Our crews inspect burnt-out rooms, cellars and yards, and too often a person is the first one in. I want us to have our own four-wheel inspection robot platform, driven by radio, that carries our forensic lamp and an action camera. We'd build about 40 a year and repair them ourselves, so a technician must be able to change a wheel or reach the electronics on site with hex keys. Parts and labour should stay under €4,000 each, without the lamp and the camera.

It has to carry 20 kg on top, do 1.2 m/s, climb a 30% ramp fully loaded and run 2 hours at a mean draw of 150 W. Keep it inside 500 mm in length, width and height, aerial included. It must turn round in an 800 mm corridor and clear 50 mm of rubble. One person lifts it into the van, so 18 kg at most with lamp and camera on. Expect rain, dust, puddles and 3 g knocks off kerbs. A stop button on the machine must halt it within half a metre from full speed, loaded, on the level.

The lamp has its own battery, a 75 x 62 mm head, a handle that ends in a 35 mm round neck with a screw-off cap, an M4 mounting lug, and is just under 200 mm long. The camera has the standard two-finger mount with an M5 screw. The operator needs a colour and a thermal view ahead, headlights, a position fix, and readings of dust, vapours, temperature, humidity and pressure. For other kit I want two 12 V outlets, two 5 V and one 24 V, plus Ethernet and USB.

The designer's answer:

**What the machine has to survive**

I take 15 kg for the machine and 20 kg on top, 35 kg in all.
- Ramp: 30% is 16.7°, so 35 × 9.81 × 0.287 = 99 N along the slope.
- Kerb: a quarter of 35 kg at 3 g is about 255 N up through one wheel.
- Turn on the spot: each tyre skids sideways with up to its own load, about 85 N.

**1. Turning without steered wheels**

The wheels are fixed and the two sides run at different speeds. A steered wheel of this size (192 × 72) at 30° sweeps 72·cos 30° + 192·sin 30° = 158 mm. Two of them leave 183 mm for the hull inside the 500 mm limit, too little for the drives. The price of skidding is torque: at a friction of 1, a spot turn needs at most 85 N × 129/186.5 × 0.096 m = 5.6 N m a wheel. A wheelbase of 258 against a track of 373 keeps that down.

**2. Wheel size follows from rubble and motor**

The motors are 42 mm round and lie inside the hull on the axle line. A 150 mm wheel would put a motor's underside at 54 mm; less 1.5 mm of floor and 5 mm of screw heads, that misses 50 mm before the motor has any support. With 192 mm wheels the belly is at 62 and its lowest screw heads at 57.

**3. Tyres instead of suspension**

Sprung arms would need four pivots and moving driveshafts, which the price doesn't allow. The rubber tyres have a ring of 24 open cells that gives under load. They are stretched and bonded onto glass-filled nylon rims. At 160 wheels a year, tyre and rim are the only pieces that get moulds.

**4. Four bought gearmotors, in opposed pairs**

Each is an 85 W, 12 V motor with a 49:1 planetary box and an encoder: 5 N m rated, 14.8 N m peak, 121 rpm. That is 0.096 m × 12.7 rad/s = 1.22 m/s. The ramp needs 99 × 0.096/4 = 2.4 N m a wheel. A spot turn on grippy floor goes briefly above the rating but stays far below the peak. Each unit's body reaches from x = 122 to x = 7, so a pair fits across the hull with 14 mm between them. Lengthwise motors would need bevel gears and the floor beside the battery.

**5. Keeping wheel loads out of the gearboxes**

A wheel on the gearbox shaft would hang 64.5 mm out: 255 N × 64.5 mm = 16 N m on the gearbox's bearings. Instead each wheel has its own axle in two 6001 bearings, 14 mm between centres. A kerb puts 255 × 26.5/14 = 483 N on the outer one and a skid adds 85 × 96/14 = 583 N, against a static rating of about 2.4 kN. An Oldham coupling passes torque only.

The turned bearing housing outside and the motor flange inside grip the hull's wall between them. The motor cans rest on soft thermal pads in two saddles each, which lead heat to the belly without fighting the flange for alignment.

**6. A hull from three folded sheets**

One 1.5 mm strip of 5052 aluminium forms nose, belly and tail. Two 2 mm sides carry the wheels. A moulded or cast hull needs tooling that 40 a year can't repay; a frame with panels has more seams to seal. Two cross members, welded to floor and sides beside the motors, take the wheels' tilting moment off the walls.

**7. Energy in the middle**

Two hours at 150 W is 300 Wh. Sixteen lithium iron phosphate cells, four in series and four in parallel, hold 12.8 V × 24 Ah = 307 Wh and weigh 2.3 kg. Lead-acid at about 35 Wh/kg would weigh 8.8 kg and take the machine over 18 kg. The pack stands between the motor pairs, in printed holders under a bolted bridge that carries the fuse, the relay and the protection board.

**8. Stopping**

The stop button opens the drive relay and leaves the computer running. Relays then put 1 ohm across each motor, about 4.6 N m a wheel from full speed, or 192 N. The force fades with speed, so with all four tyres gripping the distance is 35 × 1.22²/192 = 0.27 m. The spinning rotors add about 0.1 m; the rear tyres go light and may slip, which adds a little. With the payload's centre 100 mm above the middle of the plate, the centre of the whole mass is about 270 mm up, so the rear wheels lift at 129/270 = 0.48 g. The front pair alone brakes with under 0.3 g, so on the level such a load can't throw the machine over. A taller one, or one farther forward, has to be tested.

**9. Top, nose and tail**

The 260 × 234 mm payload plate stands on seven posts on the lid. Lamp cradle, camera foot and front panel are printed in PA12, since their shapes are awkward and 40 a year repays no mould. The cradle takes the lamp's lug on a pedestal and its handle in a hoop. The front panel holds headlamps, the colour camera behind glass and the thermal camera behind an infrared-clear polyethylene dome. The power outlets, Ethernet, USB and the charge socket are on the tail; a data socket for payloads is on the lid. The air sensors sit in a sealed pocket behind a louvre, so outside air reaches them but goes no further.

**10. Wiring that lets things lift out**

Battery leads are 10 mm², driver feeds 4 mm², motor leads 1.5 mm². Computer, controller, power board, radio and satellite receiver sit on a shelf above the pack, and the plugs of the leads from below pass the 30 mm openings of its grommets. The lid's leads lie in loops, so it lifts 100 mm before they are unplugged.

**How it is made**
- Sheet pieces: laser-cut and folded, bend radius equal to thickness, hull welded and then powder coated.
- Hubs, axles, housings, flanges, couplings, spacers and posts: turned from bar, with milling where needed.
- Odd-shaped holders and covers: laser-sintered nylon.
- Tyres and rims: moulded.
- Gaskets: cut from self-adhesive foam.
- Circuit boards: five kinds of our own, etched and populated.
- Bought: gearmotors, bearings, seals, cells, cameras, computer, radio, switches, sockets.

**Order of assembly**
1. Weld the cross members into the band, press in nuts and standoffs, weld on the sides, coat.
2. Fit drains, tail fittings and air pocket.
3. Fit saddles, gearmotors and couplings, then the axles in their housings from outside.
4. Fit motor drivers and chopper resistors, then pack and bridge; connect the poles last.
5. Fit front panel, rails and shelf, then the lid.
6. Fit hubs and wheels, then plate, camera and lamp.

**Service**

A wheel comes off with four M6 screws. The lid comes off with the plate still on it, since all its screws lie outside the plate. Six screws free the shelf.

**Check against the brief**
- 500 mm each way: met; 445 wide, 450 long, 412 high at the aerial's tip.
- 800 mm corridor: met; the diagonal is 633 mm.
- 50 mm rubble: 57 mm before the tyres give; to be tested with the load on.
- 18 kg: to be weighed. The budget is 13.1 kg; I reckon with 15 kg.
- 1.2 m/s: 1.22 m/s at the tyre's full radius; to be tested loaded, since the tyre gives. Below a rolling radius of 94.7 mm it misses, and needs a larger wheel or a faster gearmotor.
- 30% ramp loaded: met on torque, 2.4 of 5 N m; grip to be tested.
- 20 kg at 3 g: to be tested through plate, posts, lid and hull, and through tyres, rims, axles and housings with one wheel landing first.
- 2 hours at 150 W: missed. New cells run flat hold 307 Wh for the 300 Wh needed, which leaves nothing for cold or ageing. Each parallel group needs a fifth cell: 12.8 V × 30 Ah = 384 Wh, for 0.6 kg more; room for them has to be found. Aged to 80%, that is 307 Wh again, so the run on old cells in the cold has to be tested.
- Stop in 0.5 m: about 0.37 m worked out with full grip, to be tested.
- Rain, dust, puddles: openings have gaskets, sealing washers or thread locker; to be tested.
- Lamp and camera: met; a 35.6 mm hoop for the 35 mm neck, an M4 insert for the lug, and two 3.2 mm slots with an M5 insert for the camera's fingers.
- Driven by radio: module and aerial are fitted; the range into cellars and through walls has to be tested.
- Views, lights, outlets, Ethernet, USB: met; two cameras, two headlamps, two 12 V, two 5 V and one 24 V outlet, and a socket for each data link.
- Air readings: there are sensors for all five; how far the hull's heat shifts temperature and humidity has to be measured and corrected.
- Position fix: to be tested in yards with a tall load, which can hide half the sky from the antenna behind the plate; missed in rooms and cellars, since it needs open sky. Will the last fix at the door do there?
- Hex keys on site: met for wheels, lid and shelf, and more slowly for the motor drivers beneath: wheels, rails, chopper resistors and pack come out first. Nuts on studs would need a spanner for the last two, so hex socket screws hold them, in nuts pressed into the hull from outside. The pack's four want a long key, and all eight, the ten in the lid's tabs and skirts, the rails' six and the drivers' twelve go back with fresh thread locker, which keeps water out.
- €4,000: not costed; parts, labour and the moulds' share have to be added up before release. Untooled sheet, bought gearmotors and the absence of suspension serve it.

Weak spots: there is no holding brake, so after a stop on a 30% ramp the loaded machine creeps on at an estimated 0.4 to 0.6 m/s and must be chocked. It needs brakes that hold it there without power, yet close late and softly enough to keep the rear wheels down; where they fit is still open. A stop while driving down that ramp with a tall load can lift the rear wheels for a moment. The 1 ohm must rise until they stay down, for which the stop has 0.13 m to spare; how tall a load this allows has to be worked out. The couplings leave about a degree of play at the wheels, which I accept.

**Open points**

The model that follows doesn't have these yet, and each holds up its release:
- holding brakes
- softer stop
- larger pack
- a position fix indoors, if the last one at the door won't do

design.py (build123d, millimetres) builds the pieces and their assembly, and ends with product, the parts list, where each made piece names the folder of its shop programs. Its other words: bodies: what moves as one, the first standing still; joins: how the copies of a body hold; joints: a tree, each at 0 in the pose drawn; holds_by: the pair that keeps a setting, or hand, or load; stops: copies that meet at the end of a range; couples: gears, screws, belts and cables; rolls: how it runs on the floor; cables: drawn only; order: each copy with the way it comes from, and how far; show: about six seconds of the product at work; along: threaded on before the wire is fixed; carries: the load of its use; yearly: how many are made in a year; spec: the ratings, loads, sizes and flows of such a product; drives: what moves each axis; tools: tool points with their payload; unit: two parts of one bought reducer or screw. Part 1 of 4:

FILE: design.py
"""Four-wheel skid-steered inspection robot with a forensic lamp and an action camera. The nose points to -y, the robot's left is +x."""

from math import atan2, cos, degrees, hypot, radians, sin, tan

from build123d import *


# ---------------------------------------------------------------- Sizes

WHEEL_D, TYRE_W, WHEELBASE, TRACK = 192, 72, 258, 373
AXLE_Y, AXLE_Z = WHEELBASE / 2, WHEEL_D / 2
CLEAR = {2.5: 2.9, 3: 3.4, 4: 4.5, 5: 5.5, 6: 6.6}  # clearance holes
TAP_DRILL = {4: 3.3, 5: 4.2, 6: 5}
CAP_HEAD = {2: 3.8, 2.5: 4.5, 3: 5.5, 4: 7, 5: 8.5, 6: 10}  # ISO 4762
KEY_AF = {2: 1.5, 2.5: 2, 3: 2.5, 4: 3, 5: 4, 6: 5}
SINK_HEAD = 2.24  # ISO 10642, times the thread
CLINCH = {3: (4.2, 6.3, 1.5), 4: (5.4, 7.9, 2), 5: (6.4, 8.7, 2)}  # shank, body, height
STANDOFF_D = {2.5: 4.2, 3: 4.2}
RIVET_NUT_D, RIVET_NUT_L, RIVET_NUT_HEAD, RAIL_HEAD, RAIL_HOLE_D = 7, 10, 0.5, 10, 7.7  # M5 blind rivet nut as set; head and hole of a DIN 7991 M5 screw
PANEL_SEAL_W, PANEL_SEAL_T, PANEL_SEAL_SEAT, SEAL_FLANGE = 1.5, 1, 0.8, 3  # flat seals in a recess of each panel fitting, squeezed 20%
FLATS, FLAT_PLAY = {6.35: 5.6, 8: 7, 12: 10.8, 16: 14.5, 22: 20}, 0.2  # each panel fitting has two flats on its thread, and its hole keeps it from turning
SEAL_WASHER, SEAL_WASHER_T = {3: (6, 3.2), 4: (7, 4.5)}, 1  # outside, bore
WASHER_T, WHEEL_WASHER_T = 0.8, 1.6  # ISO 7089 M4 and M6
FLOAT = 0.5  # more clearance for holes that take up the scatter of bending and welding
EDGE = 0.5  # lead-in chamfers

# Hull
SHEET, BEND_R = 1.5, 1.5
SIDE_T, SIDE_R = 2, 2  # the sides carry the wheels
HALF_W, BELLY_Z, RIM_Z = 137, 62, 240
NOSE_Y, CHIN_Z, BROW_Z, BROW_ANGLE, RAKE = -180, 98, 187, 45, 28
TAIL_Y, TAIL_Z = 188, 176
FLANGE_W = 9
CROSS_Y, CROSS_H, CROSS_LIP, CROSS_RELIEF = AXLE_Y - 30, 62, 7, 5  # cross members take the wheels' tilting moment off the sides
CROSS_WINDOW, CROSS_PITCH = (48, 36), 58
DRAINS_AT, DRAIN_PORT, DRAIN_NUT = [(0, -140), (0, 140)], 3, (12, 17, 5)  # a breather and drain plug at each end of the belly, open down to the floor
WALL_X, FLOOR_Z = HALF_W - SIDE_T, BELLY_Z + SHEET
RIM_FRONT = NOSE_Y + (RIM_Z - BROW_Z) * tan(radians(BROW_ANGLE))
RIM_REAR = TAIL_Y - (RIM_Z - TAIL_Z) * tan(radians(RAKE))
CHIN_RUN = (CHIN_Z - BELLY_Z) * tan(radians(RAKE))
HULL_LINE = [(RIM_FRONT + FLANGE_W, RIM_Z), (RIM_FRONT, RIM_Z), (NOSE_Y, BROW_Z), (NOSE_Y, CHIN_Z), (NOSE_Y + CHIN_RUN, BELLY_Z),
             (TAIL_Y - CHIN_RUN, BELLY_Z), (TAIL_Y, CHIN_Z), (TAIL_Y, TAIL_Z), (RIM_REAR, RIM_Z), (RIM_REAR - FLANGE_W, RIM_Z)]

# Lid and payload plate
LID_T, LID_R, LID_Z = 2, 2, 244
LID_GAP, LIP_GAP, CORNER_GAP = 0.8, 1.2, 0.4  # the front tabs lie on the brow and place the lid; skirts and rear lip leave room for bends, welds and paint
LID_X = HALF_W + LID_GAP + LID_T
LID_FRONT = RIM_FRONT + (LID_Z - RIM_Z) * tan(radians(BROW_ANGLE)) - LID_T / cos(radians(BROW_ANGLE))
LID_REAR = RIM_REAR - (LID_Z - RIM_Z) * tan(radians(RAKE)) + (LID_T + LIP_GAP) / cos(radians(RAKE))
SKIRT_Z, SKIRT_DEEP_Z, SKIRT_STEP = 227, 216.5, (22, 30)
TAB_LONG, TAB_SHORT, TAB_INNER_X, REAR_LIP = 37, 17.5, (85.5, 74), 19  # down the slopes
TAB_SCREW_X, TAB_SCREW_DOWN = (-128, -93, 93, 128), 25
SKIRT_SCREW_Y, SKIRT_SCREW_Z = (-95, 3, 136), 232
GASKET_T, GASKET_RECESS, GASKET_W = 3, 2, 5.5  # foam, squeezed by a third
# The tabs set the lid's height in front; behind, two screws draw it down on spacers, which lie on ears of the hull's rim
LID_SCREWS, LID_SLOT, LID_WASHER, LID_SPACER = [(-78, 141.5), (78, 141.5)], 6, (11, 4.2, 1.5), (7, 4.3, LID_Z - LID_T - RIM_Z)
RIM_EAR_W, RIM_EAR_TIP, RIM_EAR_ROOM = 18, 135, 2
POST_D, POST_H, POST_TAP = 10, 21, 9.5
POSTS = [(-121, -112), (0, -112), (121, -112), (-121, -28), (121, -28), (-121, 84), (121, 58)]
PLATE_T, PLATE_X, PLATE_FRONT, PLATE_REAR, PLATE_R = 3, 130, -121, 105, 8
PLATE_BULGE, BULGE_X = 8, (68, 58)
PLATE_Z = LID_Z + POST_H + PLATE_T
SLOT_L, SLOT_W, SLOT_PITCH, SLOT_COUNT, SLOT_AT = 100, 6.5, 20, 9, (-18, -2)
PLATE_WINDOWS, WINDOW_SIZE = [(-96, -84), (84, -84)], (36, 30)
ANTENNA_AT, ANTENNA_TIP_Z, PUCK_AT = (-41, 126), 412, (0, 130)
PAYLOAD_SOCKET_AT, SOCKET_NUT = (105, 115), (14.5, 12, 3)

# Tyre and rim
RIM_R, RIM_WALL, RIM_FACE, RIM_INNER_R, RIM_DRAFT = 71, 3, 221, 59, 0.6
TREAD, CARCASS = [(AXLE_Z, 11), (94.5, 24.5), (91.5, TYRE_W / 2)], [(92, 19), (89.5, TYRE_W / 2)]  # crowns as (radius, half width)
CELLS, CELL_R, CELL_WEB, CELL_CORNER = 24, (73.5, 86.5), 3.3, 2.5
TYRE_BORE_R, BEAD_H, BEAD_W = 70.3, 1.2, 4  # the tyre is stretched 1 to 1.5% onto its seat, and a bead on the rim lies in its groove
TREAD_ROWS, LUG_TAPER = 12, 14
# Lugs as (across, along) on the unrolled tread: those on a row's mirror line, and those on each side of it
LUGS_ON_LINE = [[(-14, 0), (-9, -4.5), (-2.5, -7), (2, 0), (-2.5, 7), (-9, 4.5)], [(21, 0), (23.5, -8), (39, -11), (39, 11), (23.5, 8)]]
LUGS_BESIDE = [[(-0.5, 10), (5.5, 0.6), (18, 0.6), (9.5, 16.5)], [(12.5, 21), (17, 11.5), (39, 23), (39, 37), (26, 32)], [(-15, 19.5), (-3.5, 13), (0.5, 32)],
               [(-39, -3), (-23, -3), (-11, 9), (-25, 12.5), (-39, 6)]]
SPOKES, SPOKE_W, RIM_WEB, RIM_HOLES, RIM_HOLE_R = 8, 15, 4, 16, 64.5
RIB_W, RIB_PITCH, RIB_DEEP = 2.4, 9, 12  # behind each spoke
RIM_BOSS_D, RIM_BOSS_H = 6, 7  # behind the holes between the spokes
WHEEL_PCD, WHEEL_SCREWS = 44, 4
SLEEVE_D = 8  # metal sleeves take the wheel screws' clamping force off the nylon
WHEEL_ANGLES = (15, -2, 52.5, 20)
TYRE_ANGLES = (45, 28, 37.5, 50)

# Wheel drive; places along the axle count from the robot's middle
HUB_D, HUB_FROM, HUB_BOSS, HUB_FACE, HUB_BELL = 56, 166, 185, 211, 52
HUB_CORE, HUB_PLATE, HUB_RECESS = 30, 11, (22, 2.2)
COLLAR_D, HUB_CLIP_GROOVE = 17, (13.4, 1.1)  # the hub sits between the axle's collar and a DIN 471 circlip under the rim
SET_SCREW_AT, KEY_ANGLE, SET_SCREW_SPREAD = 190, 45, 90  # the two set screws stand square to each other
AXLE_END, AXLE_D = HUB_FACE + RIM_WEB, 14
JOURNAL_D, AXLE_FLAT, RELIEF_DEEP, RELIEF_W = 12, 6, 0.2, 1.5
BEARING_D, BEARING_W, BEARING_AT, SPACER_L = 28, 8, 156, 6  # 6001
BEARING_END = BEARING_AT + 2 * BEARING_W + SPACER_L
SEAL_D, SEAL_W, HOUSING_END = 25, 5, 184
HOUSING_D, FLANGE_D, FLANGE_T, SPIGOT_D, SPIGOT_L, HOUSING_PCD, MOTOR_FLANGE_D = 36, 64, 5, 34, 5, 48, 58
MOTOR_NECK_D, MOTOR_NECK_L = 43, 4  # toward the gearbox the motor flange is no wider than its face
O_RING_D, O_RING_CORD, O_GROOVE_W, O_GROOVE_DEEP = 55, 2, 2.7, 1.5  # outside the screws, squeezed 25%
CIRCLIP_GROOVE, E_CLIP_GROOVE = (29.4, 1.3), (9, 1.15)  # DIN 472 and DIN 6799
GEARBOX_AT, MOTOR_D, GEARBOX_L, MOTOR_L, ENCODER_L = 122, 42, 42, 60, 13
PILOT_D, GEARBOX_PCD, GEARBOX_SEAT, GEAR_RATIO = 25, 35, 5, 49  # face of a 42 mm planetary gearbox
# Oldham coupling: a sleeve on the gearbox's shaft has two dogs, the axle a tang, and a disc slides on both, so the gearbox takes no side load
COUPLING_D, COUPLING_AT, COUPLING_L, DOG_BORE, COUPLING_SCREW_AT = 22, 124.5, 22.5, 18, 141
DISC_D, DISC_T, DISC_SLOT_L, DISC_NOTCH_Y, DISC_CORNER, DISC_FLOAT = 24, 6, 14.5, 6.5, 1.5, 0.2
TANG_W, TANG_PLAY, DOG_PLAY = 6, 0.04, 0.1  # the tang is ground, the dogs are milled
DISC_AT = COUPLING_AT + COUPLING_L + DISC_FLOAT
AXLE_FROM = DISC_AT + DISC_FLOAT
SHAFT_KEY, HUB_KEY = (4, 20, 2.5), (5, 20, 3)  # DIN 6885: width, length, depth in the shaft
KEY_FIT = 0.02  # tight in the shaft (P9), free in the hub
SHAFT_KEY_AT, HUB_KEY_AT = 135.5, 197
SADDLE_X, SADDLE_SCREW_Y = (42, 75), 24
# Only its flange locates a gearmotor; its can lies on soft gap pads in two saddles, which lead its heat to the belly
SADDLE_T, SADDLE_FOOT, SADDLE_H, SADDLE_TAP, SADDLE_ARCH = 8, 29, 17.5, 9, (36, 8)
GAP_PAD_T, GAP_PAD_SQUEEZED, SADDLE_PAD_ANGLE = 3, 2.3, 96

# Front panel, in its own frame: x to the robot's left, y up, z forward from the nose
PANEL_AT, PANEL_W, PANEL_H, PANEL_T, PANEL_CLIP = (-7, 140), 184, 74, 15, 9
EYE_AT, LAMP_PITCH, LAMP_MOUTH, LENS_D, LENS_L, LENS_Z = (-22.5, 1), 72, 28, 20, 11, 2.3  # the lenses are bonded on their seats and stand clear of the lamp board
BOSS_W, BOSS_TOP_W, BOSS_H, DOME_D, DOME_H = 44, 35, 3.5, 32, 9
DOME_WALL, DOME_SKIRT, DOME_SEAT, DOME_PLAY = 0.6, 0.9, 2.5, 0.15  # polyethylene, which gives way to a knock; its skirt snaps in on a foam ring
DOME_BARB, DOME_BARBS, DOME_BARB_ARC = (0.4, 1.2), 4, 16  # catch and length of the ramp
CAMERA_AT, BEZEL, BEZEL_OPEN, BEZEL_H, CAMERA_BLOCK = (58.5, -9), 29, 22, 2, 17
CAMERA_WINDOW, CAMERA_WINDOW_Z = (21.6, 1.1), 14.8  # glass, bonded all round on a ledge inside the bezel
PANEL_SCREWS = [(x, y) for x in (-80, 40, 80) for y in (21, -19)]
PANEL_SEAT = 12.5
PANEL_POCKETS = [(-22, 21, 100, 10), (-22, -19.5, 100, 10), (33, 1, 10, 28), (60, 17, 28, 16)]  # behind the face
CAMERA_BOARD, CAMERA_HOLES, CAMERA_Z = 28, 23, 4.5
THERMAL_W, THERMAL_FRONT, THERMAL_LENS, LAMP_BOARD_Z = 21, 11, (12, 4), -9.5
THERMAL_PLAY = 0.4  # in front of the thermal camera, which its foam ring presses on the lamp board
DOME_GASKET, THERMAL_GASKET = (DOME_D + 0.8, DOME_D - 5), (20, THERMAL_LENS[0] + 1)  # outside, bore
PANEL_GASKET, CAMERA_GASKET = (176, 66, 4.5, 12), (23.4, 23.4, 3, 6)  # width, height, band, radius
LAMP_SINK, LAMP_SINK_Y = (20, 14, 10), 5.5

# Forensic lamp and cradle; the cradle's origin lies on the plate, under the lamp's axis
CRADLE_AT, CRADLE_W, CRADLE_L, CRADLE_T = (80, -46), 71, 104, 11
HEAD_Y, HEAD_Z, HEAD_W, HEAD_H, HEAD_L = -61, 62.5, 75, 62, 16
NECK = (-10, 63.5, 56, 43)  # along, height, width, depth
HANDLE_Y, HANDLE_Z, HANDLE_D, HANDLE_SLOPE, TAIL_CAP, TAIL_CAP_D = 88, 38, 37, 14, (22.5, 44), 43
FORENSIC_LENS_D, BEZEL_SCREWS, BEZEL_SEAT, CAP_THREAD = 15, [(0, -27), (0, 27)], 2.2, (30, 8)
FORENSIC_LENSES = [(s * x, z) for x, z in ((8.2, 15), (24.6, 15), (8.2, -0.8), (24.6, -3), (13.5, -15.5)) for s in (-1, 1)]
BEZEL_SEAM, CARRIER_SCREWS = 9, [(s * x, z) for x, z in ((16.4, 21.8), (30.3, 6)) for s in (-1, 1)]
PEDESTAL_L, PEDESTAL_W, NECK_W, NECK_Z, LUG_T, HOOP_Y, HOOP_R, HOOP_L = 13, 40, 16, 26, 8, 94, 22, 10
CRADLE_SCREWS, CRADLE_SEAT = [(x, y) for x in (-28, 28) for y in (8, 78)], 5

# Action camera; the foot's origin lies on the plate, under the hinge
FOOT_AT, FOOT_YAW, HINGE_H, CAMERA_TILT = (-104, -27), -12, 23.5, 12.5
ACTION_W, ACTION_H, ACTION_D, ACTION_LENS, ACTION_LENS_L, FINGER_L = 71.8, 50.8, 27, 31, 6.6, 10.5
FINGER_T, FINGER_GAP, FINGER_R = 3, 0.1, 7.5  # action camera mount standard
FOOT_SCREWS, HINGE_BOSS, HINGE_INSERT = [(14, -2), (0, 23)], 4.5, (6, 5, 6)
TETHER_D, TETHER = 1, [(-3, 12.5, 10), (9.2, 12.5, 10), (9.2, -8, 10), (-9.2, -8, 5), (-9.2, 6, 9), (-8, 14, 11), (-4, 25, 13), (5, 37, 8.6)]  # a cord tied round the foot's post
TETHER_TAIL, KNOT_D = [(-8.3, -7, 5.7), (-12, -9, 6.5), (-18, -9, 4.5)], 4  # its knot, at the foot's front corner

# Battery
CELL_D, CELL_H, CELL_PITCH, HOLDER_W, HOLDER_H, HOLDER_LIP = 32.2, 70.5, 33.5, 138, 10, 1.5
STRIP_T, STRIP_W, RUNG_W, POLE_W, PAD_T, PAD_SQUEEZED = 0.3, 10, 15, 20, 3, 2.1
BUSBAR_T, BUSBAR_END, WELD_WINDOW, POLE_X, SHROUD_WALL, SHROUD_H = 1, 8, 8, 82, 2, 8
CABLE_LUG_W, CABLE_LUG_NECK, CABLE_LUG_HOLE = 10, 7, 5.3  # crimp terminals for M5
CABLE_LUGS = {10: (1.5, 7.5, 10), 4: (0.8, 5.5, 8), 1.5: (0.8, 4.2, 8)}  # by the lead's section: palm's thickness, barrel's diameter and length
TERMINAL_D, TERMINAL_H, TERMINAL_TAP, TAP_FUSE = 9, 8, 8, (3, 8)  # posts with an M5 thread; the fuse that each cell tap starts with
PACK_Z = FLOOR_Z + SHEET + PAD_SQUEEZED
CELL_Z = PACK_Z + HOLDER_LIP
PACK_TOP = CELL_Z + CELL_H + HOLDER_LIP
BRIDGE_Z, BRIDGE_W, BRIDGE_Y, BRIDGE_FOOT = PACK_TOP + PAD_SQUEEZED + SHEET, 120, 72, 91
PACK_SCREWS = [(x, y) for x in (-45, 45) for y in (-83, 83)]
BMS_AT, BMS_HOLES, FUSE_AT, FUSE_EARS, RELAY_AT, RELAY_EARS = (4, 44), (76, 40), (8, -52), 56, (-15, -8), 48
BMS_POSTS, BMS_POST_H, BALANCE_AT, PROBE_AT = [(34, 6), (-32, -6)], 13, (22, -20.5), (-16, 20.5)  # pack's minus and loads' minus; sockets of the cell taps and the thermistor
# Each driver's chopper burns what the motors give back in a resistor on the hull's side
DUMP_AT, DUMP_BODY, DUMP_W, DUMP_EARS, DUMP_EAR_T, DUMP_TAG = (-45, 120), (49, 14.2, 14.8), 28, [(-19.85, -10.7), (19.85, 10.7)], 2.4, 10  # 50 W aluminium-housed size
THERMISTOR_Z = 100

RAIL_SCREW_Y, RAIL_SCREW_Z = (-100, 4, 128), 176
RAIL_Y, RAIL_L, RAIL_X, RAIL_W, RAIL_H, SHELF_Z = 14, 244, WALL_X, 29, 18, 186
SHELF_W, SHELF_L, SHELF_SCREW_X, SHELF_SCREW_Y = 244, 240, 114, (-90, 14, 118)
GROMMETS, GROMMET_D = [(-83, -52), (-37, -52), (26, 70)], 35  # every lead that passes one has a plug above the shelf, which goes through it
COMPUTER_AT, COMPUTER_HOLES, RADIO_AT, RADIO_HOLES, GNSS_AT, GNSS_HOLES = (58, -48), (49, 58), (68, 25), (52, 36), (66, 68), (30, 18)
POST_LIFT = 8
PROCESSOR_AT, PROCESSOR, PROCESSOR_PAD_T, PROCESSOR_PAD_SQUEEZED = (2, 2), (15, 15, 2.5), 2, 1.4
COOLER_T, COOLER_FINS, COOLER_FAN = 1.5, (40, 8, 11), (30, 7)  # its legs stand on the computer's screws and set the pad's squeeze; its fan gives the heat to the hull's air
CLIP_H, MAIN_LEAD_D, MAIN_LEAD_X, DATA_LEAD_X, BRIDGE_CLIPS_Y, SHELF_CLIPS_Y, TAP_CLIPS = 7, 6.5, -53, 105, (-8, 30), (-30, 68), [(28, 2, 0), (9, 13, 90)]

# Tail; x as seen from behind
STOP_AT, MAIN_SWITCH_AT, CHARGE_AT, ETHERNET_AT = (0, 150), (92, 150), (46, 150), (-42, 150)
BRANCH_FUSES_AT = [(109, 113), (85, 113)]  # charge, logic
OUTLETS, USB_AT = [(95 - 18 * k, 34) for k in range(5)], (-12, 32)  # 12, 12, 5, 5 and 24 V
OUTLET_POLES, SOCKET_FLANGE_T, SOCKET_COLLAR = {12: 2, 5: 3, 24: 4}, 2.5, 6  # each voltage takes only its own plug
AIR_AT, AIR_SIZE, AIR_WALL, AIR_EARS, AIR_HOLE_Y = (-98, 137), (43, 64, 18), 2, [(-30, 0), (30, 0)], -17
POCKET_GASKET, AIR_HOLE_D, AIR_SENSOR_AT, AIR_SENSOR_LIFT, AIR_FALL = (49, 70, 3, 4), 6, (13, -19), 8, 2
VENT, VENT_PITCH, VENT_COUNT, LOUVRE_T, LOUVRE_SLAT, LOUVRE_EAR = (32, 3), 7.5, 8, 6, 2, 2
VENTS = [(0, (VENT[1] - AIR_SIZE[1]) / 2 + VENT_PITCH * k) for k in range(VENT_COUNT)]  # the lowest is level with the pocket's floor, and drains it

# Boards: length, width, screw, screw holes, and the plugs as (kind, x, y, turn)
BOARD_T, BOARD_R, BOARD_HOLE, PLUG_WINDOW = 1.6, 2, {3: 3.2, 4: 4.3}, (10, 6)
DRIVER_X, DRIVER_LIFT, CHIP_Y, BRAKE_RESISTOR_AT = 104, 5, 50, (19.5, 69)
CONTROLLER_AT, POWER_AT, PAYLOAD_AT, PAYLOAD_DROP = (-56, 4), (-51, 88), (81, 111), 8
BOARDS = {
    "driver": (56, 182, 3, [(x, y) for x in (-19, 19) for y in (-86, 0, 86)]),
    "controller": (100, 64, 3, [(x, y) for x in (-46, 46) for y in (-28, 28)]),
    "power": (110, 80, 3, [(x, y) for x in (-51, 51) for y in (-36, 36)]),
    "payload": (90.6, 62.6, 4, [(x, y) for x in (-40, 40) for y in (-26, 26)]),
    "lamp": (96, 28, 3, [(x, y) for x in (-19, 19) for y in (-9.5, 9.5)]),
}
PLUGS = {
    "driver": {"J1": ("XT60", -7, 0, 90), "J2": ("XT30", -4, -84, 0), "J3": ("XT30", -4, 84, 0), "J4": ("XH10", 9, 0, 90), "J6": ("VH2", 21.5, 35, 90)},
    "controller": {"J1": ("XH4", -33, -26, 0), "J2": ("XH4", -17, -26, 0), "J3": ("XH4", 17, -26, 0), "J4": ("XH4", 33, -26, 0), "J5": ("XH10", -44, 0, 90),
                   "J6": ("XH10", 44, 0, 90), "J7": ("XH7", -29, 26, 0), "J8": ("XH5", -7, 26, 0), "J9": ("XH3", 0, -26, 0), "J10": ("XH10", 20, 26, 0)},
    "power": {"J1": ("XT30", 47, -18, 90), "J2": ("XH12", -8, 30, 0), "J3": ("XH3", 49, 11, 90), "J4": ("VH2", 38, -33.5, 0), "J5": ("XH7", -34, -34, 0), "J6": ("XH2", -12, -34, 0),
              "J7": ("XH4", 49, 24, 90)},  # no two alike
    "payload": {"J1": ("XH10", -30, 0, 90)},
    "lamp": {"J1": ("XH2", -18, 0, 90)},
}
PLUG_PINS = {"XT60": (7.2, 4.5), "XT30": (5, 1.8), "VH2": (3.96, 1.7)}  # pitch, hole
XH_POLES, XH_PITCH = (2, 3, 4, 5, 7, 10, 12), 2.5
PLUG_SIZE = {"XT60": (15.6, 8.2, 24), "XT30": (10.2, 5.2, 16), "VH2": (7.9, 8.5, 16.5), **{f"XH{n}": (XH_PITCH * n + 2.4, 5.8, 9.8) for n in XH_POLES}}  # mated
MINUS, PLUS = 1, 2  # the pins of an XT plug, for the boards and for the harness

# ---------------------------------------------------------------- Frames and places

FLIP = Rot(180, 0, 0)
NOSE = Plane((0, NOSE_Y, 0), (1, 0, 0), (0, -1, 0)).location
TAIL = Plane((0, TAIL_Y, 0), (-1, 0, 0), (0, 1, 0)).location
BACK = Plane((0, TAIL_Y, TAIL_Z), (-1, 0, 0), (0, cos(radians(RAKE)), sin(radians(RAKE)))).location
TAB = Plane((0, LID_FRONT, LID_Z), (1, 0, 0), (0, -cos(radians(BROW_ANGLE)), sin(radians(BROW_ANGLE)))).location
LIP = Plane((0, LID_REAR, LID_Z), (-1, 0, 0), (0, cos(radians(RAKE)), sin(radians(RAKE)))).location
PANEL = NOSE * Pos(*PANEL_AT)
CRADLE = Pos(*CRADLE_AT, PLATE_Z)
HANDLE = Plane((0, HANDLE_Y, HANDLE_Z), (1, 0, 0), (0, cos(radians(HANDLE_SLOPE)), -sin(radians(HANDLE_SLOPE))))
HEAD = Plane((0, HEAD_Y, HEAD_Z), (1, 0, 0), (0, -1, 0))
FOOT = Pos(*FOOT_AT, PLATE_Z) * Rot(0, 0, FOOT_YAW)
HINGE = FOOT * Pos(0, 0, HINGE_H)
ACTION = HINGE * Rot(-CAMERA_TILT, 0, 0)
AIR = TAIL * Pos(*AIR_AT, -SHEET) * Rot(0, 180, 0)
CORNERS = {"front left": (1, -1), "front right": (-1, -1), "rear left": (1, 1), "rear right": (-1, 1)}
AXLES = [Plane((0, end * AXLE_Y, AXLE_Z), (0, side, 0), (side, 0, 0)).location for side, end in CORNERS.values()]
WHEELS = [axle * Rot(0, 0, angle) for axle, angle in zip(AXLES, WHEEL_ANGLES)]
KEYED = [wheel * Rot(0, 0, KEY_ANGLE) for wheel in WHEELS]
SADDLES = [Plane((side * x, end * AXLE_Y, AXLE_Z), (0, 1, 0), (1, 0, 0)).location for side, end in CORNERS.values() for x in SADDLE_X]
DRIVERS = [Pos(side * DRIVER_X, 0, BELLY_Z + DRIVER_LIFT) * Rot(0, 0, 90 - 90 * side) for side in (1, -1)]
DECK_Z = SHELF_Z + POST_LIFT
BREATHERS = [Pos(*at, BELLY_Z) * FLIP for at in DRAINS_AT]
CONTROLLER, POWER = Pos(*CONTROLLER_AT, DECK_Z), Pos(*POWER_AT, DECK_Z)
PAYLOAD = Pos(*PAYLOAD_AT, LID_Z - LID_T - PAYLOAD_DROP) * FLIP
LAMP_BOARD = PANEL * Pos(*EYE_AT, LAMP_BOARD_Z) * FLIP
BOARD_PLACES = [("driver", DRIVERS[0]), ("driver", DRIVERS[1]), ("controller", CONTROLLER), ("power", POWER), ("payload", PAYLOAD), ("lamp", LAMP_BOARD)]


def spots(points, z=0, frame=Pos()):
    return [frame * Pos(x, y, z) for x, y in points]


def grid(pitch, at=(0, 0)):
    return [(at[0] + i * pitch[0] / 2, at[1] + j * pitch[1] / 2) for i in (-1, 1) for j in (-1, 1)]


def ring(d, count, start=0):
    return [(d / 2 * cos(radians(start + 360 * k / count)), d / 2 * sin(radians(start + 360 * k / count))) for k in range(count)]


def along(frames, *places):
    return [frame * (place if isinstance(place, Location) else Pos(0, 0, place)) for frame in frames for place in places]


def behind(places, depth=SHEET):
    """The same places on the sheet's other face, pointing the other way."""
    return [place * Pos(0, 0, -depth) * FLIP for place in places]


def on_side(side, ys, z):
    """Places on the outside of a hull side, pointing outward."""
    return [Plane((side * HALF_W, y, z), (0, side, 0), (side, 0, 0)).location for y in ys]


TAB_SCREWS = spots([(x, -TAB_SCREW_DOWN) for x in TAB_SCREW_X], 0, TAB)
SKIRT_HOLES = on_side(1, SKIRT_SCREW_Y, SKIRT_SCREW_Z) + on_side(-1, SKIRT_SCREW_Y, SKIRT_SCREW_Z)
RAIL_HOLES = on_side(1, RAIL_SCREW_Y, RAIL_SCREW_Z) + on_side(-1, RAIL_SCREW_Y, RAIL_SCREW_Z)
DUMP_RESISTORS = behind(on_side(1, DUMP_AT[:1], DUMP_AT[1]) + on_side(-1, DUMP_AT[:1], DUMP_AT[1]), SIDE_T)
DUMP_SCREWS = along(DUMP_RESISTORS, *spots(DUMP_EARS, -SIDE_T))
SADDLE_HOLES = [Pos(side * x, end * AXLE_Y + y, BELLY_Z) for side, end in CORNERS.values() for x in SADDLE_X for y in (-SADDLE_SCREW_Y, SADDLE_SCREW_Y)]
DRIVER_HOLES = along(DRIVERS, *spots(BOARDS["driver"][3], -DRIVER_LIFT))
SHELF_HOLES = [(side * SHELF_SCREW_X, y) for side in (1, -1) for y in SHELF_SCREW_Y]
DECK_HOLES = [(at[0] + x, at[1] + y) for at, name in ((CONTROLLER_AT, "controller"), (POWER_AT, "power")) for x, y in BOARDS[name][3]] + grid(RADIO_HOLES, RADIO_AT) + grid(GNSS_HOLES, GNSS_AT)
PAYLOAD_HOLES = [(PAYLOAD_AT[0] + x, PAYLOAD_AT[1] + y) for x, y in BOARDS["payload"][3]]
BRIDGE_STUDS = [(at[0] + s * pitch / 2, at[1]) for at, pitch in ((FUSE_AT, FUSE_EARS), (RELAY_AT, RELAY_EARS)) for s in (-1, 1)]
PLATE_NUTS = spots(CRADLE_SCREWS, 0, CRADLE) + spots(FOOT_SCREWS, 0, FOOT)
CELL_ROWS = [(k - 1.5) * CELL_PITCH for k in range(4)]
HEADLAMPS = [(EYE_AT[0] + s * LAMP_PITCH / 2, EYE_AT[1]) for s in (-1, 1)]
LAMP_BOSSES = [(EYE_AT[0] + x, EYE_AT[1] + y) for x, y in BOARDS["lamp"][3]]

# ---------------------------------------------------------------- Sketch helpers

UP, DOWN = (Align.CENTER, Align.CENTER, Align.MIN), (Align.CENTER, Align.CENTER, Align.MAX)


def inside_of(line, t):
    """The polyline t to the left of line."""
    ways = [(Vector(b) - Vector(a)).normalized() for a, b in zip(line, line[1:])]
    lefts = [Vector(-w.Y, w.X) for w in ways]
    mitres = [lefts[0], *((a + b) / (1 + a.dot(b)) for a, b in zip(lefts, lefts[1:])), lefts[-1]]
    return [(x + m.X * t, y + m.Y * t) for (x, y), m in zip(line, mitres)]


def folded(plane, line, t=SHEET, r=BEND_R):
    """The section of a folded sheet that lies to the left of line."""
    other = inside_of(line, t)
    left = [(b[0] - a[0]) * (c[1] - b[1]) > (b[1] - a[1]) * (c[0] - b[0]) for a, b, c in zip(line, line[1:], line[2:])]
    radii = [0, *(r + t * k for k in left), 0, 0, *(r + t * (not k) for k in left[::-1]), 0]
    return outline(plane, line + other[::-1], radii)


def outline(plane, points, radii=0):
    """A polygon with one corner radius, or one for each corner."""
    radii = radii if isinstance(radii, list) else [radii] * len(points)
    with BuildSketch(plane) as sketch:
        Polygon(*points, align=None)
        for point, r in zip(points, radii):
            if r:
                fillet(sketch.vertices().sort_by_distance(point)[0], r)
    return sketch.sketch


def mirrored(half):
    """The whole of an outline that is symmetric about x = 0."""
    return half + [(-x, y) for x, y in half[::-1]]


def turned(profile):
    """The half section of a round piece, from (radius, z) corners."""
    return outline(Plane.XZ, profile)


def bush_profile(outer, bore, length, c=EDGE):
    a, b = bore / 2, outer / 2
    return [(a + c, 0), (b - c, 0), (b, c), (b, length - c), (b - c, length), (a + c, length), (a, length - c), (a, c)]


def frame_sketch(plane, w, h, band, r, room=0):
    """A gasket's outline; with room on both sides, its groove."""
    with BuildSketch(plane) as sketch:
        RectangleRounded(w + 2 * room, h + 2 * room, r + room)
        RectangleRounded(w - 2 * (band + room), h - 2 * (band + room), max(r - band - room, 1), mode=Mode.SUBTRACT)
    return sketch.sketch


def flatted(plane, thread, play=0):
    """The section of a panel fitting's thread; with play, its hole."""
    with BuildSketch(plane) as sketch:
        Circle((thread + play) / 2)
        Rectangle(FLATS[thread] + min(play, FLAT_PLAY), 2 * thread, mode=Mode.INTERSECT)
    return sketch.sketch


def ring_sketch(plane, outer, bore):
    with BuildSketch(plane) as sketch:
        Circle(outer / 2)
        Circle(bore / 2, mode=Mode.SUBTRACT)
    return sketch.sketch


def seal_recess(d):
    """The half section of the room for a flat seal round a thread d, above the face z = 0 that lies on the panel."""
    outer = d / 2 + PANEL_SEAL_W + 0.7
    return turned([(d / 2, 0), (outer, 0), (outer, PANEL_SEAL_SEAT), (d / 2, PANEL_SEAL_SEAT)])


# ---------------------------------------------------------------- Hull, lid and payload plate


def make_hull_band():
    with BuildPart() as band:
        extrude(folded(Plane.YZ, HULL_LINE), HALF_W, both=True)
        for x, _ in LID_SCREWS:  # ears for the lid's screws
            ear = [(x + side * RIM_EAR_W / 2, y) for side, y in ((-1, RIM_EAR_TIP), (1, RIM_EAR_TIP), (1, HULL_LINE[-1][0]), (-1, HULL_LINE[-1][0]))]
            extrude(outline(Plane.XY.offset(RIM_Z), ear, [4, 4, 0, 0]), SHEET, dir=(0, 0, -1))
        holes = [(CLINCH[3][0], along(TAB_SCREWS, -LID_T) + spots(PANEL_SCREWS, 0, PANEL)), (CLEAR[4], SADDLE_HOLES),
                 (STANDOFF_D[3], DRIVER_HOLES), (CLINCH[4][0], spots(PACK_SCREWS, BELLY_Z)), (16, spots([CAMERA_AT], 0, PANEL)),
                 (12.2, BREATHERS), (CLINCH[4][0], spots(LID_SCREWS, RIM_Z)), (CLEAR[3], spots(AIR_EARS, 0, AIR))]
        for d, places in holes:
            with Locations(*places):
                Cylinder(d / 2, 4 * SHEET, mode=Mode.SUBTRACT)
        fittings = {22: spots([STOP_AT, MAIN_SWITCH_AT, ETHERNET_AT], 0, TAIL), 16: [TAIL * Pos(*CHARGE_AT), BACK * Pos(*USB_AT)],
                    12: spots(BRANCH_FUSES_AT, 0, TAIL), 8: spots(OUTLETS, 0, BACK)}
        for size, places in fittings.items():
            for place in places:
                extrude(flatted(Plane(place), size, FLAT_PLAY), -SHEET, mode=Mode.SUBTRACT)
        with BuildSketch(Plane(PANEL * Pos(*EYE_AT))):  # window for the lamp board
            RectangleRounded(BOARDS["lamp"][0] + 3, BOARDS["lamp"][1] + 3, 3)
        with BuildSketch(Plane(TAIL * Pos(*AIR_AT))):  # vents of the air sensors
            with Locations(*VENTS):
                SlotOverall(*VENT)
        extrude(amount=-SHEET, mode=Mode.SUBTRACT)
    return band.part


def make_side():
    """What both sides share, as on the left."""
    bend_z, tips = RIM_Z - SIDE_T - SIDE_R, (HULL_LINE[0][0] + 0.3, HULL_LINE[-1][0] - 0.3)
    with BuildPart() as side:
        extrude(outline(Plane.YZ.offset(WALL_X), inside_of(HULL_LINE, SHEET)[1:-1], BEND_R), SIDE_T, dir=(1, 0, 0))
        with Locations((WALL_X, sum(tips) / 2, bend_z)):  # bend relief
            Box(3 * SIDE_T, tips[1] - tips[0] + 2 * SIDE_T, 2 * SIDE_T, align=UP, mode=Mode.SUBTRACT)
        extrude(folded(Plane.XZ.offset(-tips[0]), [(HALF_W, bend_z - 1), (HALF_W, RIM_Z), (HALF_W - FLANGE_W, RIM_Z)], SIDE_T, SIDE_R), tips[1] - tips[0], dir=(0, 1, 0))
        axles = on_side(1, (-AXLE_Y, AXLE_Y), AXLE_Z)
        holes = [(RIVET_NUT_D, SKIRT_HOLES[:3]), (SPIGOT_D + 0.8, axles), (CLEAR[4], along(axles, *spots(ring(HOUSING_PCD, 4, 45))))]
        for d, places in holes:
            with Locations(*places):
                Cylinder(d / 2, 2 * SIDE_T, mode=Mode.SUBTRACT)
        with Locations(*RAIL_HOLES[:3]):
            CounterSinkHole(RAIL_HOLE_D / 2, RAIL_HEAD / 2, SIDE_T, 90)  # the wide hole leaves a land in the sheet
    return side.part


def make_left_side():
    with BuildPart() as side:
        add(make_side())
        with Locations(*DUMP_SCREWS[:2]):  # nuts for the chopper resistor's screws
            Cylinder(CLINCH[3][0] / 2, SIDE_T, align=UP, mode=Mode.SUBTRACT)
    return side.part


def make_right_side():
    with BuildPart() as side:
        add(mirror(make_side(), Plane.YZ, mode=Mode.PRIVATE))
        with Locations(*DUMP_SCREWS[2:]):
            Cylinder(CLINCH[3][0] / 2, SIDE_T, align=UP, mode=Mode.SUBTRACT)
    return side.part


def make_cross_member():
    """The origin lies on the floor, on the face toward the motors."""
    with BuildPart() as member:
        extrude(folded(Plane.YZ, [(0, 0), (0, CROSS_H), (-CROSS_LIP, CROSS_H)]), WALL_X, both=True)
        with BuildSketch(Plane.XZ):
            with Locations((0, CROSS_H / 2 - SHEET)), GridLocations(CROSS_PITCH, 0, 4, 1):
                RectangleRounded(*CROSS_WINDOW, 10)
            with GridLocations(WALL_X, 0, 3, 1):  # clear the hull's seams, and let water run to the drains
                Circle(CROSS_RELIEF)
        extrude(amount=SHEET, mode=Mode.SUBTRACT)
    return member.part


def make_breather():
    """Water enters by cross holes that reach down to the floor, and leaves through the filter in the head."""
    with BuildPart() as plug:
        revolve(turned([(0, 5), (8, 5), (6 + SEAL_FLANGE, 4), (6 + SEAL_FLANGE, 0), (6, 0), (6, -7), (3.5, -7), (3.5, 3.5), (0, 3.5)]), Axis.Z)
        revolve(seal_recess(12), Axis.Z, mode=Mode.SUBTRACT)
        for d, z in ((DRAIN_PORT, 0.5 - SHEET - DRAIN_PORT / 2), (2, 2.4)):
            with Locations((0, 0, z)):
                Cylinder(d / 2, 20, rotation=(90, 0, 0), mode=Mode.SUBTRACT)
    return plug.part


def make_breather_nut():
    """Castellated toward the floor, with a groove that joins its slots to the plug's cross holes."""
    with BuildPart() as nut:
        add(make_nut(*DRAIN_NUT))
        Cylinder(DRAIN_NUT[0] / 2 + 1, 2, align=UP, mode=Mode.SUBTRACT)
        with PolarLocations(DRAIN_NUT[0] / 2, 6, 30):
            Box(DRAIN_NUT[0] / 2, DRAIN_PORT, 2, align=UP, mode=Mode.SUBTRACT)
    return nut.part


def make_lid():
    reach, relief = LID_R + LID_T, 1.5
    front_set, rear_set = reach * tan(radians(90 - BROW_ANGLE) / 2), reach * tan(radians(90 - RAKE) / 2)
    neck_x, y0, y1, top = LID_X - reach, LID_FRONT + front_set, LID_REAR - rear_set, LID_Z - reach - relief
    front_tip, rear_tip = (TAB * Pos(0, -front_set - relief)).position, (LIP * Pos(0, -rear_set - relief)).position

    def front_edge(z):
        return RIM_FRONT + (z - RIM_Z) * tan(radians(BROW_ANGLE)) + CORNER_GAP, z

    def rear_edge(z):
        return RIM_REAR - (z - RIM_Z) * tan(radians(RAKE)), z

    with BuildPart() as lid:
        extrude(folded(Plane.YZ, [(rear_tip.Y, rear_tip.Z), (LID_REAR, LID_Z), (LID_FRONT, LID_Z), (front_tip.Y, front_tip.Z)], LID_T, LID_R), neck_x, both=True)
        extrude(folded(Plane.XZ.offset(-y0), [(LID_X, top), (LID_X, LID_Z), (-LID_X, LID_Z), (-LID_X, top)], LID_T, LID_R), y1 - y0, dir=(0, 1, 0))
        tab = [(TAB_INNER_X[1], -TAB_SHORT), (TAB_INNER_X[0], -TAB_LONG), (LID_X, -TAB_LONG), (LID_X, -front_set - relief)]
        extrude(outline(Plane(TAB), mirrored(tab), [2, 2, 2, 0, 0, 2, 2, 2]), LID_T, dir=-Plane(TAB).z_dir)
        extrude(outline(Plane(LIP), mirrored([(LID_X, -REAR_LIP), (LID_X, -rear_set - relief)]), [2, 0, 0, 2]), LID_T, dir=-Plane(LIP).z_dir)
        skirt = [front_edge(top), front_edge(SKIRT_DEEP_Z), (SKIRT_STEP[0], SKIRT_DEEP_Z), (SKIRT_STEP[1], SKIRT_Z), rear_edge(SKIRT_Z), rear_edge(top)]
        for x in (LID_X - LID_T, -LID_X):
            extrude(outline(Plane.YZ.offset(x), skirt, [0, 0, 2, 2, 0, 0]), LID_T, dir=(1, 0, 0))
        holes = [(CLEAR[5] + FLOAT, SKIRT_HOLES), (4, spots(POSTS, LID_Z)), (CLEAR[4], spots(PAYLOAD_HOLES, LID_Z)), (12.4, spots([PUCK_AT], LID_Z))]
        for d, places in holes:
            with Locations(*places):
                Cylinder(d / 2, 3 * LID_T, mode=Mode.SUBTRACT)
        for at, size, play in ((PAYLOAD_SOCKET_AT, 12, 0.4), (ANTENNA_AT, 6.35, 0.15)):
            extrude(flatted(Plane(Pos(*at, LID_Z)), size, play), -LID_T, mode=Mode.SUBTRACT)
        with BuildSketch(Plane.XY.offset(LID_Z)):
            with Locations(*LID_SCREWS):
                SlotOverall(LID_SLOT, CLEAR[4], rotation=90)
        extrude(amount=-LID_T, mode=Mode.SUBTRACT)
        with Locations(*TAB_SCREWS):
            CounterSinkHole(CLEAR[3] / 2, 3 * SINK_HEAD / 2, LID_T, 90)
    return lid.part


def make_lid_gasket():
    with BuildPart() as gasket:
        extrude(frame_sketch(Plane.XY, 2 * (HALF_W - 3), RIM_REAR - RIM_FRONT - 6, GASKET_W, 3), GASKET_T)
    return gasket.part


POST_PROFILE = bush_profile(POST_D, TAP_DRILL[4], POST_H, 0.3)


def make_post():
    with BuildPart() as post:
        revolve(turned(POST_PROFILE), Axis.Z)
        with Locations(Pos(0, 0, POST_H), FLIP):
            CounterSinkHole(4 / 2, 2.3, POST_TAP, 90)  # M4
    return post.part


def make_payload_plate():
    half = [(BULGE_X[1], PLATE_FRONT - PLATE_BULGE), (BULGE_X[0], PLATE_FRONT), (PLATE_X, PLATE_FRONT), (PLATE_X, PLATE_REAR)]
    with BuildPart() as plate:
        extrude(outline(Plane.XY, mirrored(half), PLATE_R), PLATE_T, dir=(0, 0, 1))
        with BuildSketch():
            with Locations(SLOT_AT), GridLocations(0, SLOT_PITCH, 1, SLOT_COUNT):
                SlotOverall(SLOT_L, SLOT_W)
            with Locations(*PLATE_WINDOWS):
                RectangleRounded(*WINDOW_SIZE, PLATE_R)
            with Locations(*[(nut.position.X, nut.position.Y) for nut in PLATE_NUTS]):
                Circle(CLINCH[4][0] / 2)
        extrude(amount=PLATE_T, mode=Mode.SUBTRACT)
        with Locations(*spots(POSTS, PLATE_T)):
            CounterSinkHole(CLEAR[4] / 2, 4 * SINK_HEAD / 2, PLATE_T, 90)
    return plate.part


# ---------------------------------------------------------------- Wheel


def seat_radius(x):
    """The tyre's seat on the rim, x from the robot's middle; it has the mould's draft both ways from the bead."""
    return RIM_R + (RIM_FACE - TRACK / 2 - abs(x - TRACK / 2)) * tan(radians(RIM_DRAFT))


def bead(r, middle):
    """The bead on a seat of radius r, or the groove for it, from the inner side outward."""
    return [(r, middle - BEAD_W / 2), (r + BEAD_H, middle - BEAD_W / 2 + BEAD_H), (r + BEAD_H, middle + BEAD_W / 2 - BEAD_H), (r, middle + BEAD_W / 2)]


def crowned(crown):
    """The tyre's section under a crown of (radius, half width) steps."""
    bore = [(TYRE_BORE_R, TYRE_W / 2), *bead(TYRE_BORE_R, 0)[::-1], (TYRE_BORE_R, -TYRE_W / 2)]
    return outline(Plane.XZ.rotated((0, 0, 187)), [(r, -z) for r, z in crown[::-1]] + crown + bore)


def sector(inner, outer, count, web):
    """The opening between two of count parallel-sided webs, the first of which lies along x."""
    pitch = 360 / count
    with BuildSketch() as sketch:
        Polygon((0, 0), (2 * outer, 0), (2 * outer * cos(radians(pitch)), 2 * outer * sin(radians(pitch))), align=None)
        Circle(outer, mode=Mode.INTERSECT)
        Circle(inner, mode=Mode.SUBTRACT)
        for angle in (0, pitch):
            Rectangle(4 * outer, web, rotation=angle, mode=Mode.SUBTRACT)
    return sketch.sketch


LUG_ROOT = CARCASS[-1][0] - 1.5


def make_lug(corners, middle):
    with BuildPart() as lug:
        extrude(outline(Plane.XY, [(u, middle - s) for u, s in corners[::-1]]), AXLE_Z - LUG_ROOT + 0.5, taper=LUG_TAPER)
    return lug.part

def make_tread_row():
    """The lugs about one mirror line of the zigzag tread."""
    with BuildPart() as row:
        for corners in LUGS_ON_LINE + LUGS_BESIDE + [[(u, -s) for u, s in corners[::-1]] for corners in LUGS_BESIDE]:
            middle = sum(s for _, s in corners) / len(corners)
            with Locations(Rot(0, 0, degrees(middle / AXLE_Z)) * Plane((LUG_ROOT, 0, 0), (0, 0, 1), (1, 0, 0)).location):
                add(make_lug(corners, middle))
    return row.part


def make_tyre():
    row = make_tread_row()
    with BuildPart() as tyre:
        revolve(crowned(CARCASS), Axis.Z)
        add([row.rotate(Axis.X, 180 * (k % 2)).rotate(Axis.Z, 360 * k / TREAD_ROWS) for k in range(TREAD_ROWS)])
        revolve(crowned(TREAD), Axis.Z, mode=Mode.INTERSECT)
        with BuildSketch() as cells:
            with PolarLocations(0, CELLS, 180 / CELLS):
                add(sector(*CELL_R, CELLS, CELL_WEB))
            fillet(cells.vertices(), CELL_CORNER)
        extrude(amount=TYRE_W, both=True, mode=Mode.SUBTRACT)
    return tyre.part


RIM_FRONT_Z, RIM_BACK_Z, RIM_PAD = RIM_FACE - HUB_FACE, (TRACK - TYRE_W) / 2 + 1 - HUB_FACE, HUB_D / 2 + 1
RIM_BEAD_Z = TRACK / 2 - HUB_FACE
RIM_HOLLOW = [(RIM_PAD, 0), (RIM_INNER_R, RIM_FRONT_Z - RIM_WEB), (RIM_R - RIM_WALL, RIM_FRONT_Z - RIM_WEB),
              (RIM_R - RIM_WALL + (RIM_FRONT_Z - RIM_WEB - RIM_BACK_Z) * tan(radians(RIM_DRAFT)), RIM_BACK_Z)]
RIM_SEAT = [(RIM_R - EDGE, RIM_BACK_Z), (RIM_R, RIM_BACK_Z + EDGE), *bead(seat_radius((TRACK + BEAD_W) / 2), RIM_BEAD_Z), (RIM_R, RIM_FRONT_Z - EDGE), (RIM_R - EDGE, RIM_FRONT_Z)]


def make_rim():
    """z = 0 is the face that lies on the hub."""
    barrel = RIM_R - RIM_WALL / 2
    with BuildPart() as rim:
        with BuildSketch(Plane.XY.offset(RIM_FRONT_Z)):
            with PolarLocations((RIM_PAD + RIM_R) / 2, SPOKES), GridLocations(0, RIB_PITCH, 1, 2):
                Rectangle(RIM_R - RIM_PAD + 2, RIB_W)
        extrude(amount=-RIM_WEB - RIB_DEEP - 1, taper=1)
        revolve(turned([(RIM_PAD, 1), (RIM_PAD, 0), (barrel, RIM_FRONT_Z - RIM_WEB - RIB_DEEP), (barrel, RIM_FRONT_Z - 1), (RIM_INNER_R, RIM_FRONT_Z - 1)]), Axis.Z, mode=Mode.INTERSECT)
        revolve(turned([(AXLE_D / 2 + 0.15, 0), *RIM_HOLLOW, *RIM_SEAT, (RIM_INNER_R, RIM_FRONT_Z), (RIM_PAD, RIM_WEB), (AXLE_D / 2 + 0.15, RIM_WEB)]), Axis.Z)
        with BuildSketch(Plane.XY.offset(RIM_FRONT_Z - RIM_WEB)):
            with PolarLocations(RIM_HOLE_R, SPOKES, 180 / SPOKES):
                Circle(RIM_BOSS_D / 2)
                Rectangle(barrel - RIM_HOLE_R, RIM_BOSS_D - 2, align=(Align.MIN, Align.CENTER))
        extrude(amount=-RIM_BOSS_H, taper=1)
        with BuildSketch(Plane.XY.offset(-1)) as windows:
            with PolarLocations(0, SPOKES):
                add(sector(AXLE_D, RIM_INNER_R - 0.8, SPOKES, SPOKE_W))
            fillet(windows.vertices().filter_by(lambda v: hypot(v.X, v.Y) < HUB_D / 2), 4.5)
            fillet(windows.vertices().filter_by(lambda v: hypot(v.X, v.Y) > RIM_INNER_R - 1), 1.5)
        extrude(amount=RIM_FRONT_Z + 2, taper=-1.5, mode=Mode.SUBTRACT)
        for d, points in ((SLEEVE_D, ring(WHEEL_PCD, WHEEL_SCREWS)), (3, ring(2 * RIM_HOLE_R, RIM_HOLES)), (2.5, ring(21, SPOKES) + ring(32, SPOKES, 22.5) + ring(WHEEL_PCD, WHEEL_SCREWS, 45))):
            with Locations(*points):
                Cylinder(d / 2, 3 * RIM_FRONT_Z, mode=Mode.SUBTRACT)
    return rim.part


HUB_L, HUB_WEB = HUB_FACE - HUB_FROM, HUB_BOSS - HUB_FROM
HUB_KEYWAY = AXLE_D / 2 + 2.3
HUB_PROFILE = [(HUB_BELL / 2, 0), (HUB_D / 2 - EDGE, 0), (HUB_D / 2, EDGE), (HUB_D / 2, HUB_L - EDGE), (HUB_D / 2 - EDGE, HUB_L), (HUB_RECESS[0] / 2, HUB_L),
               (HUB_RECESS[0] / 2, HUB_L - HUB_RECESS[1]), (AXLE_D / 2, HUB_L - HUB_RECESS[1]), (AXLE_D / 2, HUB_WEB + EDGE), (AXLE_D / 2 + EDGE, HUB_WEB), (HUB_BELL / 2, HUB_WEB)]
SET_SCREWS = [Rot(0, 0, angle) * Plane((HUB_D / 2, 0, SET_SCREW_AT - HUB_FROM), (0, 0, 1), (1, 0, 0)).location for angle in (0, -SET_SCREW_SPREAD)]


def make_hub():
    """The keyway lies along x."""
    with BuildPart() as hub:
        revolve(turned(HUB_PROFILE), Axis.Z)
        with BuildSketch():  # hollow between the bell and the core
            Circle(HUB_BELL / 2)
            Circle(HUB_CORE / 2, mode=Mode.SUBTRACT)
        extrude(amount=HUB_L - HUB_PLATE, mode=Mode.SUBTRACT)
        with Locations((HUB_KEYWAY / 2, 0, 0)):
            Box(HUB_KEYWAY, HUB_KEY[0] + KEY_FIT, HUB_L, align=UP, mode=Mode.SUBTRACT)
        with Locations(*spots(ring(WHEEL_PCD, WHEEL_SCREWS, KEY_ANGLE), HUB_L)):
            Hole(6 / 2, HUB_PLATE)  # M6
        with Locations(*SET_SCREWS):
            Hole(CLEAR[5] / 2, (HUB_D - HUB_CORE) / 4)
            Cylinder(5 / 2, HUB_D / 2, align=DOWN, mode=Mode.SUBTRACT)  # M5
    return hub.part


# ---------------------------------------------------------------- Front panel

DOME_SEAT_Z = PANEL_T + BOSS_H - DOME_SEAT


def make_front_panel():
    w, h, c = PANEL_W / 2, PANEL_H / 2, PANEL_CLIP
    half = [(w - c, -h), (w - 3, -h + 4), (w - 3, -h + c - 2), (w, -h + c), (w, h - c), (w - 3, h - c + 2), (w - 3, h - 4), (w - c, h)]
    with BuildPart() as panel:
        extrude(outline(Plane.XY, mirrored(half)), PANEL_T, dir=(0, 0, 1))
        extrude(outline(Plane.XZ.shift_origin((EYE_AT[0], 0, PANEL_T)), mirrored([(BOSS_W / 2, 0), (BOSS_TOP_W / 2, BOSS_H)])), h, both=True)
        with BuildSketch(Plane.XY.offset(PANEL_T)):
            with Locations(CAMERA_AT):
                RectangleRounded(BEZEL, BEZEL, 5)
        extrude(amount=BEZEL_H, taper=15)
        with BuildSketch():  # lens tubes, camera shaft and bosses of the lamp board
            with Locations(*HEADLAMPS):
                Circle(LENS_D / 2 + 1.8)
            with Locations(*LAMP_BOSSES):
                Circle(3.5)
            with Locations(EYE_AT):
                Rectangle(THERMAL_W + 3.6, THERMAL_W + 3.6)
        extrude(amount=LAMP_BOARD_Z)
        with Locations(*spots(HEADLAMPS, LENS_Z)):
            Cylinder(LENS_D / 2 + 0.15, LENS_Z - LAMP_BOARD_Z, align=DOWN, mode=Mode.SUBTRACT)
            Cone(LENS_D / 2 - 1, LAMP_MOUTH / 2 - 0.2, PANEL_T - LENS_Z, align=UP, mode=Mode.SUBTRACT)
        with Locations((*EYE_AT, LAMP_BOARD_Z)):
            Box(THERMAL_W + 0.4, THERMAL_W + 0.4, THERMAL_FRONT + THERMAL_PLAY - LAMP_BOARD_Z, align=UP, mode=Mode.SUBTRACT)
        with Locations((*EYE_AT, THERMAL_FRONT)):
            Cylinder(THERMAL_GASKET[0] / 2 + 0.3, GASKET_RECESS, align=UP, mode=Mode.SUBTRACT)
            Cylinder(THERMAL_GASKET[1] / 2, PANEL_T, align=UP, mode=Mode.SUBTRACT)  # the collar round it guards the lens
        dome_seat, dome_bore = Plane(Pos(*EYE_AT, DOME_SEAT_Z)), DOME_D + 2 * DOME_PLAY
        extrude(ring_sketch(dome_seat.offset(-GASKET_RECESS), dome_bore, DOME_GASKET[1] - 0.6), GASKET_RECESS + DOME_SEAT, mode=Mode.SUBTRACT)
        extrude(ring_sketch(dome_seat.offset(-GASKET_RECESS), dome_bore + 2 * (DOME_BARB[0] + DOME_PLAY), DOME_D), GASKET_RECESS + DOME_BARB[1], mode=Mode.SUBTRACT)  # undercut for the dome's barbs
        with BuildSketch(Plane.XY.offset(CAMERA_WINDOW_Z)):
            with Locations(CAMERA_AT):
                RectangleRounded(BEZEL_OPEN, BEZEL_OPEN, 2.5)
        extrude(amount=PANEL_T + BEZEL_H - CAMERA_WINDOW_Z, mode=Mode.SUBTRACT)
        with Locations(CAMERA_AT):
            Box(CAMERA_BLOCK + 0.4, CAMERA_BLOCK + 0.4, PANEL_T, align=UP, mode=Mode.SUBTRACT)
            Box(CAMERA_BOARD + 1, CAMERA_BOARD + 1, CAMERA_Z, align=UP, mode=Mode.SUBTRACT)
        with Locations(*spots(grid((CAMERA_HOLES, CAMERA_HOLES), CAMERA_AT), CAMERA_Z)):
            Cylinder(1.7 / 2, 6.5, align=UP, mode=Mode.SUBTRACT)
        with Locations(*spots(LAMP_BOSSES, LAMP_BOARD_Z)):
            Cylinder(2.3 / 2, 9, align=UP, mode=Mode.SUBTRACT)
        extrude(frame_sketch(Plane.XY, *PANEL_GASKET, 0.5), GASKET_RECESS, mode=Mode.SUBTRACT)
        extrude(frame_sketch(Plane(Pos(*CAMERA_AT, CAMERA_Z)), *CAMERA_GASKET, 0.3), GASKET_RECESS, mode=Mode.SUBTRACT)
        with BuildSketch():
            for x, y, length, width in PANEL_POCKETS:
                with Locations((x, y)):
                    RectangleRounded(length, width, 2)
        extrude(amount=PANEL_T - 3, mode=Mode.SUBTRACT)
        with Locations(*spots(PANEL_SCREWS, PANEL_T)):
            CounterBoreHole(CLEAR[3] / 2, SEAL_WASHER[3][0] / 2 + 0.2, PANEL_T - PANEL_SEAT, PANEL_T)
    return panel.part


def make_panel_gasket():
    with BuildPart() as gasket:
        extrude(frame_sketch(Plane.XY, *PANEL_GASKET), GASKET_T)
    return gasket.part


def make_camera_gasket():
    with BuildPart() as gasket:
        extrude(frame_sketch(Plane.XY, *CAMERA_GASKET), GASKET_T)
    return gasket.part


def make_dome_gasket():
    with BuildPart() as gasket:
        extrude(ring_sketch(Plane.XY, *DOME_GASKET), GASKET_T)
    return gasket.part


def make_thermal_gasket():
    with BuildPart() as gasket:
        extrude(ring_sketch(Plane.XY, *THERMAL_GASKET), GASKET_T)
    return gasket.part


def make_dome():
    """Both faces are spheres about one centre, so it is a window and no lens. z = 0 is the boss's face."""
    edge, r = DOME_D / 2, ((DOME_D / 2) ** 2 + DOME_H ** 2) / (2 * DOME_H)
    barb = DOME_BARB[1] - DOME_SEAT
    with BuildPart() as dome:
        with BuildSketch(Plane.XZ):
            with Locations((0, DOME_H - r)):
                Circle(r)
                Circle(r - DOME_WALL, mode=Mode.SUBTRACT)
            Rectangle(edge, DOME_D, align=Align.MIN, mode=Mode.INTERSECT)
            with Locations((edge, 0)):
                Rectangle(DOME_SKIRT, DOME_SEAT, align=Align.MAX)
        revolve(axis=Axis.Z)
        for k in range(DOME_BARBS):
            ramp = [(edge - 0.2, -DOME_SEAT), (edge, -DOME_SEAT), (edge + DOME_PLAY + DOME_BARB[0], barb), (edge - 0.2, barb)]
            revolve(outline(Plane.XZ.rotated((0, 0, 360 * k / DOME_BARBS - DOME_BARB_ARC / 2)), ramp), Axis.Z, DOME_BARB_ARC)
    return dome.part


def make_camera_window():
    with BuildPart() as window:
        with BuildSketch():
            RectangleRounded(CAMERA_WINDOW[0], CAMERA_WINDOW[0], 2.5)
        extrude(amount=CAMERA_WINDOW[1])
    return window.part


def make_headlamp_lens():
    with BuildPart() as lens:
        revolve(turned([(0, 0), (LENS_D / 2, 0), (LENS_D / 2, -LENS_L - 0.5), (LENS_D / 2 - 1, -LENS_L - 0.5), (LENS_D / 2 - 1, -2), (4, -LENS_L), (3, -LENS_L), (3, -LENS_L + 4), (0, -LENS_L + 4)]), Axis.Z)
    return lens.part


def make_colour_camera():
    with BuildPart() as camera:
        Box(CAMERA_BOARD, CAMERA_BOARD, 1.2, align=DOWN)
        with BuildSketch():
            RectangleRounded(CAMERA_BLOCK, CAMERA_BLOCK, 3)
        extrude(amount=PANEL_T - CAMERA_Z - 1)
        with Locations((0, 0, PANEL_T - CAMERA_Z - 1)):
            Box(CAMERA_BLOCK - 4, CAMERA_BLOCK - 4, 0.6, align=DOWN, mode=Mode.SUBTRACT)
            Cylinder(4.5, 4, align=DOWN, mode=Mode.SUBTRACT)
        with Locations((0, 0, -1.2)):
            Box(9, 5, 7, align=DOWN)  # USB lead's plug
        with Locations(*grid((CAMERA_HOLES, CAMERA_HOLES))):
            Cylinder(1.2, 4, mode=Mode.SUBTRACT)
    return camera.part
